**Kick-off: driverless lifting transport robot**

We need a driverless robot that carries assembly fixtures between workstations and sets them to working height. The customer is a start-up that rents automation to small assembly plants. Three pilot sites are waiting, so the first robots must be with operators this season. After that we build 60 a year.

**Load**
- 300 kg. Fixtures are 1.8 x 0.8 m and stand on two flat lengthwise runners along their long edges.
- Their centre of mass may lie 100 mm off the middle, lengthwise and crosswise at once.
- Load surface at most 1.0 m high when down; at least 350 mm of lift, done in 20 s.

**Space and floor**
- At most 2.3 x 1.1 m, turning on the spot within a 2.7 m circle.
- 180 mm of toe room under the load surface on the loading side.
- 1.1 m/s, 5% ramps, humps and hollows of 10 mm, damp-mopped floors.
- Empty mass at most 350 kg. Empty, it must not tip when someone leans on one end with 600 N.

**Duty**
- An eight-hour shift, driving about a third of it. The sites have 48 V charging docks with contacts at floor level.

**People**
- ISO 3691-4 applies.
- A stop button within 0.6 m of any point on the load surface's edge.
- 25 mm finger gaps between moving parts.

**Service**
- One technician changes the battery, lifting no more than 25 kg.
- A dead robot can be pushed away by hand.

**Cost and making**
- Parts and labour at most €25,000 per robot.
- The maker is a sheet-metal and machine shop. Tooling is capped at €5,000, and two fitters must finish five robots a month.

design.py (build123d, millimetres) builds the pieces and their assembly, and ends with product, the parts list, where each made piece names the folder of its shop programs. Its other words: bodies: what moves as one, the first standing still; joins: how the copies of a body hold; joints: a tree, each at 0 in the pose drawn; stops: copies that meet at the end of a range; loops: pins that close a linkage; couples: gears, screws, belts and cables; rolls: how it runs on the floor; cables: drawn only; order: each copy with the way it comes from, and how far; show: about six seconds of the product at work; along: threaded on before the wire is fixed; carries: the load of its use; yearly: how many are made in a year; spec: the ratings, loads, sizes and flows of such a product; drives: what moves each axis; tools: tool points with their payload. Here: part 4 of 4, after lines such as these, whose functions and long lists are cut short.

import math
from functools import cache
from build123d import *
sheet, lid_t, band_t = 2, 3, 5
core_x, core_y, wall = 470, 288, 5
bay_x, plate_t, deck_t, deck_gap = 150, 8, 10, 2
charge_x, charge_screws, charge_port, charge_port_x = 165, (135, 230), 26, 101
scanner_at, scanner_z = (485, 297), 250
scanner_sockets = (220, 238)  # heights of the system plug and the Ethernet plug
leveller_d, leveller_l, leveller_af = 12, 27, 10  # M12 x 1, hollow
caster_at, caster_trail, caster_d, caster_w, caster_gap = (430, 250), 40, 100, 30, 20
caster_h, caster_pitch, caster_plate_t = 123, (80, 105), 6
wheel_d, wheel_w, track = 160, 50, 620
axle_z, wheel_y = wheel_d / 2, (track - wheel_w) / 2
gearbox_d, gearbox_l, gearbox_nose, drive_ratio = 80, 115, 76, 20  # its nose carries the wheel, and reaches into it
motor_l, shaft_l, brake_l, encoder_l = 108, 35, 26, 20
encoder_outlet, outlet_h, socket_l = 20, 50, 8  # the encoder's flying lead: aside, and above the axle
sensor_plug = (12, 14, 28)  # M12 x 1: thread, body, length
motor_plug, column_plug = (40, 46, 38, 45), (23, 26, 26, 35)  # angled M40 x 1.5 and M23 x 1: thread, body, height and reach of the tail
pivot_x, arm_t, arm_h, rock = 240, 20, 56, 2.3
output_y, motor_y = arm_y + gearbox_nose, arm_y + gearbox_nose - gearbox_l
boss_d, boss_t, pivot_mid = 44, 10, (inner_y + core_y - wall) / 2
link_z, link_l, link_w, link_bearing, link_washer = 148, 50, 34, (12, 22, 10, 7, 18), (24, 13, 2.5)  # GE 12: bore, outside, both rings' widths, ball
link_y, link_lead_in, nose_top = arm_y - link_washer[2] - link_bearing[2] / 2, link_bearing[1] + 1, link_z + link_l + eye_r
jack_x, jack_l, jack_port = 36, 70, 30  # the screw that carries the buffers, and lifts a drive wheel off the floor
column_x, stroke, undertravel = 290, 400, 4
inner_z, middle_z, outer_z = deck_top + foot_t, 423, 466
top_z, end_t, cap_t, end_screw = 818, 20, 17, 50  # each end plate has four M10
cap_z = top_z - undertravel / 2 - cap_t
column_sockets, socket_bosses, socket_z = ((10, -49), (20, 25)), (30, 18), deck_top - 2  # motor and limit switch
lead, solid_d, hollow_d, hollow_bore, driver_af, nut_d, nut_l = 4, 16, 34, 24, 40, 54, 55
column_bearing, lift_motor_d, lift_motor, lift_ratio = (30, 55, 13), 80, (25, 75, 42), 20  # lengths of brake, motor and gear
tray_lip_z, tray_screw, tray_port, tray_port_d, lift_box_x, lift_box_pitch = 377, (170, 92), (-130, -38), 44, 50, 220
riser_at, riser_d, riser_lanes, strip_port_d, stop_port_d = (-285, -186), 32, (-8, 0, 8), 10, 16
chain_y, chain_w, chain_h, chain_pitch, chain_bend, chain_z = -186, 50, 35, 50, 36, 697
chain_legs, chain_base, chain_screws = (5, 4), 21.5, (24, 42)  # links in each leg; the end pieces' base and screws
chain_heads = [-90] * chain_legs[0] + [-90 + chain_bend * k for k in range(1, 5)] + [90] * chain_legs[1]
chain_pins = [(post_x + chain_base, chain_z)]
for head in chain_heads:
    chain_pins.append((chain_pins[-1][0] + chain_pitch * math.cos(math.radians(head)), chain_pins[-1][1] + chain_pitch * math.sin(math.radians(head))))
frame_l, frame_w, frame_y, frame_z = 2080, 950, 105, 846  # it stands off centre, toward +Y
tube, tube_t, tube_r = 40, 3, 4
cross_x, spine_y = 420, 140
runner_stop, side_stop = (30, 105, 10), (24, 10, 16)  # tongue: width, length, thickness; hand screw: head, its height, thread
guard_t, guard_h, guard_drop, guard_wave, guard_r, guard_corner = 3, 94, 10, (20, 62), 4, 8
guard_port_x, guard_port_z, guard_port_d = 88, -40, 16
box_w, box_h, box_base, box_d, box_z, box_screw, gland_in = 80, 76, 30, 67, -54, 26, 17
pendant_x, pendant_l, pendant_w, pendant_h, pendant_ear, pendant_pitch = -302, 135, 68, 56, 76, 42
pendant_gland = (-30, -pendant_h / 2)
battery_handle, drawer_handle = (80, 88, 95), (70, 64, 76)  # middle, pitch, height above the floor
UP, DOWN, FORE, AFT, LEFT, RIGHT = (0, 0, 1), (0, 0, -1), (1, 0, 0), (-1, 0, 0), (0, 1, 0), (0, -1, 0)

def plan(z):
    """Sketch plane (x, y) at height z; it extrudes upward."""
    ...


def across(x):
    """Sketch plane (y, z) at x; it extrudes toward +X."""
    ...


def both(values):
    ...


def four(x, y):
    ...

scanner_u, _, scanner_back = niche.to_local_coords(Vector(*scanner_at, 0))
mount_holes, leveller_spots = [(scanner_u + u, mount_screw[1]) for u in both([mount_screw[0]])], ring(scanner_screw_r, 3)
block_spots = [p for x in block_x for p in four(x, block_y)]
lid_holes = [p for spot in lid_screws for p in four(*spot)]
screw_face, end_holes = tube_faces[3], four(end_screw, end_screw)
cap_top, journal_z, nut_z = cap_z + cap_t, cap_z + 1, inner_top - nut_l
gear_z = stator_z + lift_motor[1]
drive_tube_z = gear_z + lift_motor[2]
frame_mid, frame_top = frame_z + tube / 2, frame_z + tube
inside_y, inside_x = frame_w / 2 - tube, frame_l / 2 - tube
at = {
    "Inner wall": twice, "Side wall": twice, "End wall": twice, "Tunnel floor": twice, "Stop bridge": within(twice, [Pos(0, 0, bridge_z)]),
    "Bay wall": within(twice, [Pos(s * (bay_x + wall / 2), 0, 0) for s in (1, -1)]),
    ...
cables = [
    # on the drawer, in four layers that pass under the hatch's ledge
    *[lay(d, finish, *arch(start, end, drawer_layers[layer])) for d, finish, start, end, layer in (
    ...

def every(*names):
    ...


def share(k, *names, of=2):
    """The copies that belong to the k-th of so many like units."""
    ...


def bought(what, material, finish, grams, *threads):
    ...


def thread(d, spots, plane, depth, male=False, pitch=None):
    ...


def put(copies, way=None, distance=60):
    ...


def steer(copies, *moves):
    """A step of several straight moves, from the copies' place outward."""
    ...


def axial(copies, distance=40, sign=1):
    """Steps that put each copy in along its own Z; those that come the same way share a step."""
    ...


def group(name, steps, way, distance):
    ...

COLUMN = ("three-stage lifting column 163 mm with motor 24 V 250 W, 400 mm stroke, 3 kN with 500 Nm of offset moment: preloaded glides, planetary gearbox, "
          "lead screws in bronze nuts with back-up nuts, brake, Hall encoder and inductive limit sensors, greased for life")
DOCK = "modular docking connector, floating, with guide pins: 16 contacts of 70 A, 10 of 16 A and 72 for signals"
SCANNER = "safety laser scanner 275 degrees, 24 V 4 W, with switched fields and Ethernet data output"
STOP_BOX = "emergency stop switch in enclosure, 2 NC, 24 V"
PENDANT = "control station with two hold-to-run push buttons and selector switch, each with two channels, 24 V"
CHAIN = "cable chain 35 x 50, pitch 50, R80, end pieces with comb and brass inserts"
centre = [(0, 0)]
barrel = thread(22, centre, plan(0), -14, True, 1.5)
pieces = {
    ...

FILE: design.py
    "Breaker": bought("two-pole circuit breaker and main switch 48 V 63 A, with a link bar on the battery side", "PA6", "light grey plastic", 250),
    "Dock socket": bought(DOCK, "PC", "grey plastic", 650),
    "Dock plug": bought(DOCK.replace("connector", "plug"), "PC", "grey plastic", 450),
    "Drawer handle": bought("bow handle, 64 mm pitch, tapped M5", "aluminium", "black plastic", 30, thread(5, [(x, 0) for x in both([drawer_handle[1] / 2])], plan(0), 10)),
    **{name: bought("membrane cable entry plate 230 x 120, IP54", "rubber", "black rubber", 200) for name in ("Drawer entry plate", "Battery entry plate")},
    **{name: bought(f"rubber blanking plug {d} mm for a {t} mm wall", "rubber", "black rubber", 3) for name, d, t in (("Lid plug", jack_port, lid_t), ("Floor plug", charge_port, wall))},
    "Terminal block": bought("distribution terminal block 125 A", "PA6", "#2f5fc4 plastic", 150),
    "Safety controller": bought("safety controller 24 V 6 W with two-axis speed monitor, timed outputs and Ethernet", "PC", "#e8c713 plastic", 600),
    "Vehicle computer": bought("vehicle computer 24 V 25 W with radio, Ethernet and two CAN ports", "aluminium", "dark grey paint", 1100),
    "Network switch": bought("Ethernet switch 24 V 3 W, five ports", "aluminium", "grey paint", 350),
    "Charging shoe": bought("charging contact block, two sprung poles, 48 V 60 A", "PA6", "black plastic", 350),
    "Scanner body": bought(SCANNER, "aluminium", "#26282b paint", 500, thread(5, leveller_spots, plan(0), 10),
                           thread(sensor_plug[0], [(0, scanner_z - z) for z in scanner_sockets], across(3 - scanner_back), socket_l + 1, False, 1)),
    "Levelling screw": bought("hollow levelling screw M12 x 1, 27 long, for an M5 screw", "steel", "zinc steel", 17, thread(leveller_d, centre, plan(0), leveller_l - 6, True, 1)),
    "Scanner window": bought(SCANNER, "PC", "black plastic", 170),
    "Stop button": bought("emergency stop mushroom head 38 mm, 22 mm mounting", "PA6", "#d81e28 plastic", 35, barrel),
    "Reset button": bought("push button head, blue, 22 mm mounting", "PA6", "#1e78d8 plastic", 15, barrel),
    "Start button": bought("push button head, white, 22 mm mounting", "PA6", "white plastic", 15, barrel),
    "Key switch": bought("key-operated head, 22 mm mounting", "zinc", "dark grey plastic", 40, barrel),
    "Contact block": bought("switch contact block with ring nut, two poles, 24 V", "PA6", "black plastic", 25, thread(22, centre, plan(0), -13, False, 1.5)),
    "Star knob": bought("star knob with M6 stud", "PA6", "black plastic", 20, thread(6, centre, plan(0), -12, True)),
    "Side light strip": bought("side-emitting RGB LED strip 24 V 10 W, 900 mm, self-adhesive", "silicone", "white plastic", 54),
    "End light strip": bought("side-emitting RGB LED strip 24 V 6 W, 600 mm, self-adhesive", "silicone", "white plastic", 36),
    "Antenna": bought("puck antenna 2.4 and 5 GHz, M12 stud", "ASA", "black plastic", 40, thread(12, centre, plan(0), -12, True)),
    **{name: bought(f"rubber grommet {d} mm for a {t} mm wall", "rubber", "black rubber", grams) for name, d, t, grams in (
        ("Floor grommet", charge_port, wall, 2), ("Tray grommet", tray_port_d, sheet + deck_t, 6),
        ("Strip grommet", strip_port_d, wall, 0.6), ("Stop grommet", stop_port_d, wall, 1), ("Guard grommet", guard_port_d, guard_t, 0.8))},
    "Post grommet": bought(f"rubber membrane grommet {riser_d} mm for an {plate_t + deck_t} mm wall", "rubber", "black rubber", 7),
    "Motor plug": bought("keyed angled M40 plug, 4 poles of 70 A and 4 for the brake", "zinc", "nickel", 320, thread(motor_plug[0], centre, plan(0), -socket_l, True, 1.5)),
    "Column plug": bought("keyed angled M23 plug, 4 poles of 28 A and 8 for signals", "zinc", "nickel", 110, thread(column_plug[0], centre, plan(0), -socket_l, True, 1)),
    **{name: bought("keyed M12 plug", "zinc", "nickel", 16, thread(sensor_plug[0], centre, plan(0), -socket_l, True, 1)) for name in ("Sensor plug", "Scanner plug", "Limit plug", "Battery data plug")},
    "Inner tube": bought(COLUMN, "aluminium", "anodised aluminium", 4950, thread(10, end_holes, plan(inner_z), end_t - 2),
                         *[thread(sizes[0], [spot], plan(socket_z), socket_l + 1, False, 1) for spot, sizes in zip(column_sockets, (column_plug, sensor_plug))]),
    "Top plate": bought(COLUMN, "aluminium", "anodised aluminium", 1400, thread(10, end_holes, plan(top_z), end_t)),
    **{name: bought(COLUMN, material, finish, grams) for name, material, finish, grams in (
        ("Middle tube", "aluminium", "anodised aluminium", 4000), ("Outer tube", "aluminium", "anodised aluminium", 3450), ("Middle lip", "ABS", "black plastic", 18), ("Outer lip", "ABS", "black plastic", 21),
        ("Upper pad", "acetal", "white plastic", 16), ("Lower pad", "acetal", "white plastic", 24), ("Pad screw", "steel", "zinc steel", 3),
        ("Lift brake", "steel", "black plastic", 450), ("Lift stator", "steel", "#26282b paint", 1400), ("Lift rotor", "steel", "steel", 900),
        ("Lift gear case", "aluminium", "aluminium", 350), ("Lift gear output", "steel", "steel", 600), ("Drive tube", "aluminium", "aluminium", 460),
        ("Spindle nut", "bronze", "bronze", 790), ("Hollow screw", "steel", "steel", 1120), ("Upper nut", "bronze", "bronze", 120), ("Solid screw", "steel", "steel", 460),
        ("Cap bearing inner", "steel", "steel", 45), ("Cap bearing outer", "steel", "steel", 70), ("Limit switch", "PBT", "#e07818 plastic", 45))},
    "Lift controller": bought("two-channel lift motor controller 24 V 2 x 20 A, synchronised, with CANopen, STO and brake outputs", "PC", "dark grey plastic", 1300),
    "Chain fixed end": bought(CHAIN, "PA6", "black plastic", 40, thread(5, [(-x, 0) for x in chain_screws], plan(-chain_base), 8)),
    "Chain link": bought(CHAIN, "PA6", "black plastic", 32),
    "Chain moving end": bought(CHAIN, "PA6", "black plastic", 40, thread(5, [(x, 0) for x in chain_screws], plan(chain_base), -8)),
    "Corner trim": bought("edge trim 10 x 7 with steel clip core, 520 long", "rubber EPDM", "black rubber", 35),
    "Side trim": bought("edge trim 10 x 7 with steel clip core, 670 long", "rubber EPDM", "black rubber", 45),
    "Stop box base": bought(STOP_BOX, "PC", "black plastic", 110, thread(4, [(x, 0) for x in both([box_screw])], plan(0), 10),
                            *[thread(16, [(0, gland_in)], across(s * box_w / 2), -s * 10, False, 1.5) for s in (-1, 1)]),
    "Stop box lid": bought(STOP_BOX, "PC", "#ecd010 plastic", 70),
    "Mushroom": bought(STOP_BOX, "PA6", "#d81e38 plastic", 35),
    "Pendant": bought(PENDANT, "PC", "#1c1e22 plastic", 260, thread(16, [pendant_gland], across(-pendant_l / 2), 10, False, 1.5)),
    "Pendant button": bought(PENDANT, "PA6", "white plastic", 15),
    "Pendant selector": bought(PENDANT, "PA6", "grey plastic", 18),
    "Post tie": bought("self-adhesive stand-off mount with cable tie", "PA6", "black plastic", 2.5),
    "Cable tie": bought("self-adhesive mount with cable tie", "PA6", "black plastic", 1.5),
    "Side stop": bought("knurled hand screw M6 x 16 with cylindrical head 24 x 10", "stainless steel", "stainless steel", 39, thread(6, centre, plan(0), -side_stop[2], True)),
}
pieces["Scanner bracket"]["threads"] = thread(leveller_d, leveller_spots, plan(0), wall, False, 1)

hands, ends, lifts = ("left", "right"), (FORE, AFT), ("A", "B")
sideways = (LEFT, RIGHT)
links = len(chain_heads)
bodies, joins, joints, loops, couples, stops, drives, order = {"base": []}, [], [], [], [], [], [], []


def joint(name, kind, parent, point, axis, copies, **more):
    bodies[name] = copies
    joints.append({"name": name, "type": kind, "on": parent, "moves": name, "at": list(point), "axis": list(axis), **more})


# The screws are bought with a dry locking patch (DIN 267-28), which does the plastic pieces no harm.

# Chassis: slotted together, then MAG welded. Each pair of pivot bosses is set with a gauge bar, and drilled and reamed in line afterwards.
order += [put("Inner wall-1"), put(every("Tunnel floor"), RIGHT), put("Inner wall-2", RIGHT), put(every("Hold-down bar"), UP, 280)]
joins += [[copy, f"Inner wall-{1 if place.position.Y > 0 else 2}", "weld"] for copy, place in zip(every("Hold-down bar"), at["Hold-down bar"])]  # three short stitches on top
for k, out in enumerate(sideways):
    inner, side, rings = f"Inner wall-{k + 1}", f"Side wall-{k + 1}", share(k, "Pivot boss")
    order += [put(copies, out, 160) for copies in (rings[:2], share(k, "Bay wall"), share(k, "Stop bridge"), share(k, "Bay floor"))]
    joins += [[copy, inner, "weld"] for copy in every("Tunnel floor", "End wall") + share(k, "Bay wall", "Bay floor") + rings[:2]]
    joins += [[copy, side, "weld"] for copy in share(k, "Bay wall", "Stop bridge", "Bay floor") + rings[2:] + [f"End wall-{2 - k}"]]
    joins += [[f"Stop bridge-{k + 1}", bay, "weld"] for bay in share(k, "Bay wall")]
joins += [[f"Deck post-{k + 1}", f"Inner wall-{1 if y > 0 else 2}", "weld"] for k, (_, y) in enumerate(block_spots)]
order.append(put(every("Deck post"), UP))
for k, out in enumerate(sideways):
    order += group(f"{hands[k]} wall", [put(f"Side wall-{k + 1}"), put(share(k, "Pivot boss")[2:], sideways[1 - k])], out, 60)
order += [put(f"End wall-{k + 1}", out, 100) for k, out in enumerate(ends)]

# All that goes in before the deck
bay_screws = every("Bay screw")
order += [*axial(every("Floor grommet", "Floor plug", "Strip grommet", "Stop grommet", "Stop pin"), 20), put("Charging shoe-1", DOWN), *axial(every("Shoe screw")),
          *[put(share(k, "Slide rail"), end, 430) for k, end in enumerate(ends)], *axial(every("Rail screw")),
          put("Drawer entry plate-1", FORE, 20), put("Battery entry plate-1", AFT, 20), put("Dock socket-1", FORE, 460), *axial(every("Dock screw"), 20)]
# The scan plane lies at 188.5 mm. It is levelled on a target before the covers go on: a twelfth of a turn tilts it by 0.1 degree, or 2 mm at 1.2 m; nuts and screws then lock it.
for k in (0, 1):
    order += group(f"scanner {k + 1}", [put(f"Scanner bracket-{k + 1}"), put(share(k, "Levelling screw"), UP), put(share(k, "Levelling nut"), UP),
                                        put(share(k, "Scanner body", "Scanner window"), DOWN), put(share(k, "Scanner screw"), UP)], UP, 210)
order += [*axial(every("Mount screw", "Scanner plug"), 20), put("Network switch-1", UP, 200), *axial(bay_screws[8:]), put("Deck-1", UP), *axial(every("Deck screw"))]
joins += [[copy, floor, "press"] for floor, *copies in zip(every("Tunnel floor"), every("Floor grommet", "Floor plug"), every("Drawer entry plate", "Battery entry plate")) for copy in copies]
joins += [[copy, f"Inner wall-{1 if place.position.Y > 0 else 2}", "press"] for copy, place in zip(every("Stop pin"), at["Stop pin"])]
joins += [["Strip grommet-1", "Side wall-2", "press"], *[[f"Stop grommet-{k}", f"Side wall-{k}", "press"] for k in (1, 2)]]  # every grommet is buttoned into its hole and holds by its lips

# Drive units: 750 W at 3000 rpm is 2.4 Nm; by 20:1 at 92% that is 44 Nm and 150 rpm, or 1.26 m/s. The brake gives 32 Nm at the wheel.
# The pivots lie 240 mm from the drive wheel and 190 mm from the casters, so the drive wheels carry 44% of any load: 1460 N empty, 2750 N with 300 kg. They rise 10 mm and drop 9 mm.
# Laden, the ramp of 0.6 m/s2 takes 372 N, or a friction of 0.14; down a 5% slope, 676 N or 0.25. A clean floor gives 0.6, a dusty one 0.4.
# Without power the brakes pass 800 N, which asks 0.57 of the empty robot's tyres. Parked laden on the slope, each brake holds 12 Nm.
# Nothing pushes the chassis up. One side's wheels lift at 2500 N on the opposite rail, or with 300 kg 410 mm beside the frame's middle, which is past the columns' own limit.
# Laden and raised, a stop pitches with 385 Nm of the 1400 Nm that a nod takes.
for k, (hand, out) in enumerate(zip(hands, sideways)):
    s, inward, mine = out[1], sideways[1 - k], lambda *names: share(k, *names)
    rocker, idler, link, wheel, rotor = (f"{hand} {what}" for what in ("rocker", "idler", "link", "wheel", "rotor"))
    arms, (strap,), (bridge,), buffers, washers = mine("Drive arm", "Idler arm"), mine("Rocker link"), mine("Stop bridge"), mine("Buffer"), mine("Buffer washer")
    joint(rocker, "hinge", "base", (s * pivot_x, s * pivot_mid, axle_z), out, mine("Gearbox case", "Gearbox plug", "Gearbox screw", "Drive stator", "Drive brake", "Drive encoder", "Motor screw", "Socket box", "Motor plug", "Sensor plug"))
    joint(idler, "hinge", "base", (-s * pivot_x, s * pivot_mid, axle_z), inward, mine("Jack screw") + buffers + washers, range=[-rock, rock], holds_by="load")
    joint(link, "hinge", rocker, (0, s * link_y, link_z), out, mine("Rocker link", "Link race"))
    joint(wheel, "hinge", rocker, (0, s * track / 2, axle_z), LEFT, mine("Wheel core", "Tyre", "Wheel pin", "Wheel screw", "Gearbox output"))
    joint(rotor, "hinge", rocker, (0, s * (motor_y - motor_l / 2), axle_z), LEFT, mine("Drive rotor", "Gearbox input", "Coupling screw"))
    loops.append({"between": [link, idler], "at": [0, s * link_y, link_z + link_l], "axis": list(out)})
    couples.append({"follows": rotor, "drive": wheel, "ratio": drive_ratio, "between": mine("Gearbox input", "Gearbox output"), "unit": True})
    drives.append({"joint": wheel, "by": mine("Drive stator", "Drive rotor"), "rated": 44, "peak": 110, "speed": 900, "brake": True})
    stops += [{"joint": idler, "at": end, "between": [buffer, bridge]} for end, buffer in zip((rock, -rock), buffers)]
    built = []
    for n, (body, arm) in enumerate(zip((rocker, idler), arms), 2 * k):
        (x, y), part, name = four(*caster_at)[n], lambda *names: share(n, *names, of=4), f"caster {n + 1}"
        (hub,), (plate,), bushes = part("Rocker hub"), part("Caster pad"), part("Pivot bush")
        bodies[body] += [arm, *part("Rocker hub", "Pivot bush", "Caster pad", "Caster plate", "Caster screw", "Link ball", "Link washer", "Link screw")]
        joint(f"{name} swivel", "hinge", body, (x, y, caster_h - 14), UP, part("Caster fork"))
        joint(f"{name} roll", "hinge", f"{name} swivel", (x + caster_trail, y, caster_d / 2), LEFT, part("Caster wheels"))
        joins += [[hub, arm, "weld"], [plate, arm, "weld"], *[[bush, hub, "press"] for bush in bushes], [*part("Link race"), strap, "press"]]
        built.append([put(arm), put(hub, inward, 130), put(plate, (math.copysign(1, x), 0, 0), 150), *axial(bushes, 30),
                      put(part("Caster plate", "Caster fork", "Caster wheels"), DOWN), put(part("Caster screw"), DOWN)])
    joins += [[buffer, *mine("Jack screw"), "press"] for buffer in buffers] + [[*mine("Wheel pin", "Wheel core"), "press"]]  # the pin is pressed in to its shoulder, with its lands along the bolt circle
    joins.append([*mine("Tyre", "Wheel core"), "glue"])  # a wheel maker casts the tread onto the primed core, as part of the bought tread
    # the motor's shaft slides into the slit hub; with the motor screwed on, the coupling screw (class 12.9) is drawn to 8 Nm through the port, and the port is plugged
    joins += [[*mine("Drive rotor", "Gearbox input"), "clamp"], [*mine("Gearbox plug", "Gearbox case"), "press"]]
    # both arms are built and linked on the bench, and raised into the chassis together
    order += group(f"{hand} bogie", [
        *built[0], *group(f"{hand} idler arm", built[1], out, 200), put(mine("Link washer"), inward),
        *group(f"{hand} link", [put(strap), put(mine("Link race", "Link ball"), out)], inward, 40), put(mine("Link screw"), inward),
        put(mine("Gearbox case", "Gearbox output", "Gearbox input"), inward, 100), put(mine("Gearbox screw"), inward),
        *group(f"{hand} tyre", [put(mine("Wheel core")), put(mine("Tyre"), out), put(mine("Wheel pin"), inward)], out, 60), put(mine("Wheel screw"), out),
        put(mine("Drive stator", "Drive rotor", "Drive brake", "Drive encoder", "Socket box"), inward), put(mine("Motor screw"), inward),
        put(mine("Coupling screw"), DOWN), put(mine("Gearbox plug"), DOWN, 20),
        put(mine("Sensor plug"), UP), put(mine("Motor plug"), UP), put(washers[0], UP), put(buffers[0], UP)], DOWN, 240)
    order += [put(mine("Pivot pin"), out, 170), put(mine("Pin keeper"), DOWN, 20), put(mine("Keeper screw"), out)]
    # the jack screw rides with the idler arm, held by its locking patch; 12 turns in, it has drawn the arm's nose up to the bridge, and the wheel hangs 17 mm above the floor
    order += group(f"{hand} jack", [put(mine("Jack screw")), put(washers[1], DOWN, jack_l), put(buffers[1], DOWN, jack_l)], UP, 150)

# Columns: 250 W at 3000 rpm is 0.8 Nm; by 20:1 at 85% that is 13.6 Nm and 150 rpm; 8 mm a turn at 37% gives 3.9 kN and 20 mm/s.
# With the rated 500 Nm on glides 128 and 104 mm apart, their drag (friction 0.1, greased) takes 0.9 kN and leaves 3 kN.
# 300 kg in the middle of the frame asks 1.8 kN and 175 Nm of each column; they would reach their rated moment with it 320 mm beside their line.
joint("lift", "slide", "base", (0, 0, top_z), UP, [], range=[-undertravel, stroke])
column_parts = [name for name, piece in pieces.items() if piece.get("bought") == COLUMN]
for k, letter in enumerate(lifts):
    s, mine = 1 - 2 * k, lambda *names: share(k, *names)
    stage, screw, shaft, rotor, point = f"stage {letter}", f"screw {letter}", f"drive tube {letter}", f"lift rotor {letter}", lambda z: (-s * column_x, 0, z)
    upper, lower, setting = map(mine, ("Upper pad", "Lower pad", "Pad screw"))
    joint(stage, "slide", "base", point(cap_z), UP, mine("Middle tube", "Middle lip", "Cap bearing outer") + upper[4:] + lower[:4] + setting[:1], range=[-undertravel / 2, stroke / 2])
    joint(screw, "hinge", stage, point(journal_z + 6), UP, mine("Hollow screw", "Upper nut", "Cap bearing inner"))
    joint(shaft, "hinge", "base", point(drive_tube_z - 6), UP, mine("Drive tube", "Lift gear output"))
    joint(rotor, "hinge", "base", point(gear_z - 6), UP, mine("Lift rotor"))
    bodies["lift"] += mine("Outer tube", "Outer lip", "Top plate", "Solid screw", "Head washer", "Head bolt") + lower[4:] + setting[1:]
    couples += [{"follows": screw, "drive": "lift", "ratio": 360 / (2 * lead), "between": mine("Upper nut", "Solid screw"), "unit": True},
                {"follows": stage, "drive": screw, "ratio": lead / 360, "between": mine("Hollow screw", "Spindle nut"), "unit": True},
                {"follows": shaft, "drive": screw, "ratio": 1, "between": mine("Drive tube", "Hollow screw"), "unit": True},
                {"follows": rotor, "drive": shaft, "ratio": lift_ratio, "between": mine("Lift rotor", "Lift gear output"), "unit": True}]
    drives.append({"joint": "lift", "by": mine("Lift stator", "Lift rotor"), "rated": 3000, "peak": 4000, "speed": 20, "brake": True})
    stops += [{"joint": "lift", "at": -undertravel, "between": mine("Top plate", "Middle tube")}, {"joint": "lift", "at": stroke, "between": mine("Solid screw", "Upper nut")},
              {"joint": stage, "at": -undertravel / 2, "between": mine("Middle tube", "Inner tube")}, {"joint": stage, "at": stroke / 2, "between": mine("Hollow screw", "Spindle nut")}]
    order += group(f"column {letter}", [put(mine(*column_parts)), put(mine("Column foot"), DOWN), put(mine("Foot screw"), DOWN), put(mine("Foot gasket"), DOWN),
                                        put(mine("Column plug", "Limit plug"), DOWN)], UP, 120)
order += axial(every("Foot bolt"))

# Buttons and covers. The end skirts and end covers have short TIG stitches, ground flush, not whole seams
blocks = every("Contact block")
for k, out in enumerate(sideways):
    order += group(f"{hands[k]} button", [put(f"Stop bracket-{k + 1}"), put(f"Stop button-{k + 1}", out), put(blocks[k], sideways[1 - k])], out, 80)
order += group("controls", [put("Control bracket-1"), put(every("Reset button", "Start button", "Key switch"), LEFT), put(blocks[2:], RIGHT)], LEFT, 80) + axial(every("Bracket screw"))
for k, (out, end) in enumerate(zip(sideways, ends)):
    joins += [*[[copy, f"End skirt-{k + 1}", "weld"] for copy in share(k, "Skirt ledge", "Hatch sill")], *[[shelf_copy, f"End cover-{k + 1}", "weld"] for shelf_copy in share(k, "Scanner shelf", "Cover shelf")]]
    order += [put(f"Side skirt-{k + 1}", out, 100), *group(f"skirt {k + 1}", [put(f"End skirt-{k + 1}"), put(f"Hatch sill-{k + 1}", ends[1 - k]), put(f"Skirt ledge-{k + 1}", UP)], end, 120)]
order += axial(every("Skirt screw"), 90)
for k, end in enumerate(ends):
    order += group(f"cover {k + 1}", [put(f"End cover-{k + 1}"), put(share(k, "Scanner shelf", "Cover shelf"), ends[1 - k], 100)], end, 120)
order += [put("Control cover-1", LEFT, 100), put("Side cover-1", RIGHT, 100), *axial(every("Cover screw"), 90), put(every("Side light strip", "End light strip"), UP)]
joins += [[strip, cover, "glue"] for strip, cover in zip(every("Side light strip", "End light strip"), ["Control cover-1", "Side cover-1"] + every("Cover shelf"))]

# Between the columns
joins += [[copy, "Housing tray-1", "press"] for copy in every("Controller stud", "Tray nut", "Tray grommet")]
order += [*group("tray", [put("Housing tray-1"), put(every("Controller stud"), DOWN, 20), *axial(every("Tray nut", "Tray grommet"), 10)], UP, 520), *axial(every("Tray screw")),
          put("Lift controller-1", UP, 160), *axial(every("Controller nut")), put("Housing-1", UP, 160), *axial(every("Housing screw"))]
joins += [["Chain post-1", "Post foot-1", "weld"], ["Post grommet-1", "Post foot-1", "press"], *[[copy, "Chain post-1", "glue"] for copy in every("Post tie")]]
order += group("post", [put("Post foot-1"), put("Chain post-1", UP)], UP, 60) + axial(every("Post screw", "Post grommet")) + axial(every("Post tie"), 30)


# Load frame: TIG welded in a jig; it is too long for the bath, so its seams are pickled with paste
def frame_tube(place):
    """The tube that a fitting at this place belongs to."""
    x, y, _ = place.position
    if abs(x) > inside_x - 1:
        return f"End rail-{1 if x > 0 else 2}"
    if abs(y - frame_y) > inside_y - 1:
        return "Far rail-1" if y > 0 else "Near rail-1"
    return f"Cross tube-{1 if x > 0 else 2}" if abs(x) > cross_x - tube / 2 else f"Spine tube-{1 if y > 0 else 2}"


rails = ["Near rail-1", "Far rail-1"]
joins += [[copy, "Far rail-1" if k < 2 else "Near rail-1", "weld"] for k, copy in enumerate(every("Runner stop"))]
joins += [[a, b, "weld"] for a in rails for b in every("End rail", "Cross tube")] + [[a, b, "weld"] for a in every("Spine tube") for b in every("Cross tube")]
joins += [[trim, carried, "clamp"] for trim, carried in zip(every("Corner trim", "Side trim"), every("Corner guard", "Side guard"))]
joins += [[copy, frame_tube(place), "glue"] for copy, place in zip(every("Cable tie"), at["Cable tie"])]
joins += [[copy, frame_tube(place), "crimp"] for name in ("Head rivet nut", "Rail rivet nut") for copy, place in zip(every(name), at[name])]  # upset with a pulling tool, not crimped from outside
joins += [[copy, f"Corner guard-{k + 1}", "press"] for k in range(4) for copy in share(k, "Guard grommet", of=4)]
frame_steps = [put("Near rail-1"), put(every("End rail", "Cross tube"), LEFT), put(every("Spine tube"), UP), put("Far rail-1", LEFT), put(every("Runner stop"), UP),
               *axial(every("Head rivet nut", "Rail rivet nut"), 20), put("Head plate-1", DOWN), *axial(every("Head screw", "Side stop"))]
for k, (carried, trim) in enumerate(zip(every("Corner guard", "Side guard"), every("Corner trim", "Side trim"))):
    frame_steps += group(f"stop box {k + 1}", [put(carried), put(trim, DOWN, 120), put(share(k, "Stop box base", "Stop box lid", "Mushroom", of=6), DOWN, 120), *axial(share(k, "Box screw", "Gland", of=6), 12)], DOWN, 60)
frame_steps += [*axial(every("Guard screw")), *axial(every("Guard grommet"), 8), put(every("Pendant", "Pendant button", "Pendant selector"), DOWN), put("Chain hanger-1", DOWN), *axial(every("Pendant screw", "Hanger screw")), *axial(every("Cable tie", "Pendant gland"), 20)]
order += group("frame", frame_steps, UP, 250) + axial(every("Head washer")) + axial(every("Head bolt"))
bodies["lift"] += every("Runner stop", "Side stop", "Near rail", "Far rail", "End rail", "Cross tube", "Spine tube", "Head plate", "Head screw", "Corner guard", "Side guard", "Corner trim", "Side trim", "Guard screw", "Stop box base", "Stop box lid", "Mushroom",
                        "Head rivet nut", "Rail rivet nut", "Guard grommet", "Pendant gland", "Gland", "Box screw", "Pendant", "Pendant button", "Pendant selector", "Pendant screw", "Cable tie", "Chain hanger", "Hanger screw", "Chain moving end") + share(1, "Chain screw")

# Cable chain: each hinge bends one way, from straight to 36 degrees, with 2 degrees of play
chain_set = [head - before for before, head in zip([-90] + chain_heads, chain_heads)]
for k, ((x, z), bend) in enumerate(zip(chain_pins, chain_set)):
    joint(f"chain {k + 1}", "hinge", f"chain {k}" if k else "base", (x, chain_y, z), RIGHT, [f"Chain link-{k + 1}"], range=[-2 - bend, chain_bend + 2 - bend], limp=True)
loops.append({"between": [f"chain {links}", "lift"], "at": [chain_pins[-1][0], chain_y, chain_pins[-1][1]], "axis": list(LEFT)})
order += [put(every("Chain fixed end", "Chain moving end"), RIGHT), *axial(every("Chain screw"), 20)]
order += [{"put": [copy], "in_place": "threaded"} for copy in every("Chain link")]  # the chain comes snapped together, and is hung in by its ends

# What is serviced goes in last: the controls through the deck's notches, the battery and the electrical plate through the hatches, then the lids
joins += [[nut, bracket, "press"] for nut, bracket in zip(every("Knob nut"), every("Hatch bracket"))] + [[nut, "Electrical plate-1", "press"] for nut in every("Plate nut")]
joins += [[copy, "Far lid-1", "glue"] for copy in every("Lid seal")]
joins.append(["Battery plug-1", "Battery-1", "press"])  # it is pushed in by hand, and latches
order += [put(every("Safety controller", "Vehicle computer", "Board spacer"), UP, 220), put("Light board-1", UP, 220), *axial(bay_screws[:8] + every("Board screw")),
          *group("drawer", [put("Electrical plate-1"), *axial(every("Plate nut"), 10), put("Drawer handle-1", FORE), *axial(every("Handle screw"), 20),
                            put(every("Drive amplifier", "Converter", "Contactor", "Precharge unit", "Brake chopper", "Breaker", "Terminal block", "Dock plug"), UP, 110), *axial(every("Unit washer")), *axial(every("Unit screw"))], FORE, 490),
          put("Battery-1", AFT, 490), steer(every("Battery data plug"), (0, 0, 10), (-150, 0, 0)), steer("Battery plug-1", (0, 0, 22), (-150, 0, 0))]
# each slides out 220 mm to its travel stops, with its tail under the hold-down bars; with these two off, it comes right out
for k, end in enumerate(ends):
    order += [steer(share(k, "Travel stop"), Vector(end) * 8, (0, 0, 8), Vector(end) * 60), put(share(k, "Stop screw"), end),
              {"group": f"bracket {k + 1}", "steps": [put(f"Hatch bracket-{k + 1}"), *axial([f"Knob nut-{k + 1}"], 10)]},
              steer(f"@bracket {k + 1}", (0, 0, wall + 1), Vector(end) * 15, (0, 0, 10), Vector(end) * 90), put(share(k, "Retaining screw"), end, 100)]
order += [*[steer(f"Hatch-{k + 1}", Plane(at["Hatch"][k]).y_dir * 10, Vector(end) * 80) for k, end in enumerate(ends)], *axial(every("Star knob"))]
for k, (lid, out) in enumerate(zip(every("Far lid", "Near lid"), sideways)):
    joins.append([f"Light band-{k + 1}", lid, "glue"])  # elastic adhesive tape
    joins.append([f"Lid plug-{k + 1}", lid, "press"])
    more = [put("Antenna-1", UP), put("Antenna nut-1", DOWN), put(every("Lid seal"), RIGHT)] if k == 0 else []
    order += [{"group": f"lid {k + 1}", "steps": [put(lid), put(f"Light band-{k + 1}", DOWN), put(f"Lid plug-{k + 1}", UP), *more]}, steer(f"@lid {k + 1}", (0, 0, 15), Vector(out) * 400),
              steer([copy for copy, (_, y) in zip(every("Lid screw"), lid_holes) if y * out[1] > 0], (0, 0, 30), Vector(out) * 400)]


def raised(n):
    """The lift n steps up: with each step the chain's bend moves on by one link."""
    first = chain_legs[0]
    bends = {f"chain {k + 1}": chain_bend * (first - n <= k < first + 5 - n) - chain_set[k] for k in range(1, first + 5) if k != first}
    return {"move": {"lift": 2 * chain_pitch * n, **bends}, "seconds": 0.5, "steady": True}


product = {
    "name": "Lifting mobile transport robot",
    "yearly": 60,
    "pieces": pieces,
    "bodies": bodies,
    "joins": joins,
    "joints": joints,
    "stops": stops,
    "couples": couples,
    "loops": loops,
    "drives": drives,
    "tools": [{"on": "Head plate-1", "at": [0, frame_y, frame_top], "payload_kg": 300}],
    "carries": [{"on": every("Spine tube", "Cross tube"), "newtons": 3000}],
    "rolls": {"along": list(FORE), "wheels": [[f"{hand} wheel", f"Tyre-{k + 1}"] for k, hand in enumerate(hands)] + [[f"caster {k + 1} roll", f"Caster wheels-{k + 1}"] for k in range(4)]},
    "cables": cables,
    "order": order,
    "show": [{"light": True, "seconds": 0.3}, {"move": {"roll": -600}, "seconds": 1.5}, *[raised(n) for n in (1, 2, 3, 4)], {"move": {"lift": stroke}, "seconds": 0.4},
             *[raised(n) for n in (3, 2, 1, 0)], {"move": {"roll": -1200}, "seconds": 1.2}],
    "spec": {"grams": 280000, "size": [frame_l, frame_w, frame_top + runner_stop[2]], "volts": 48, "run_hours": 8},
}
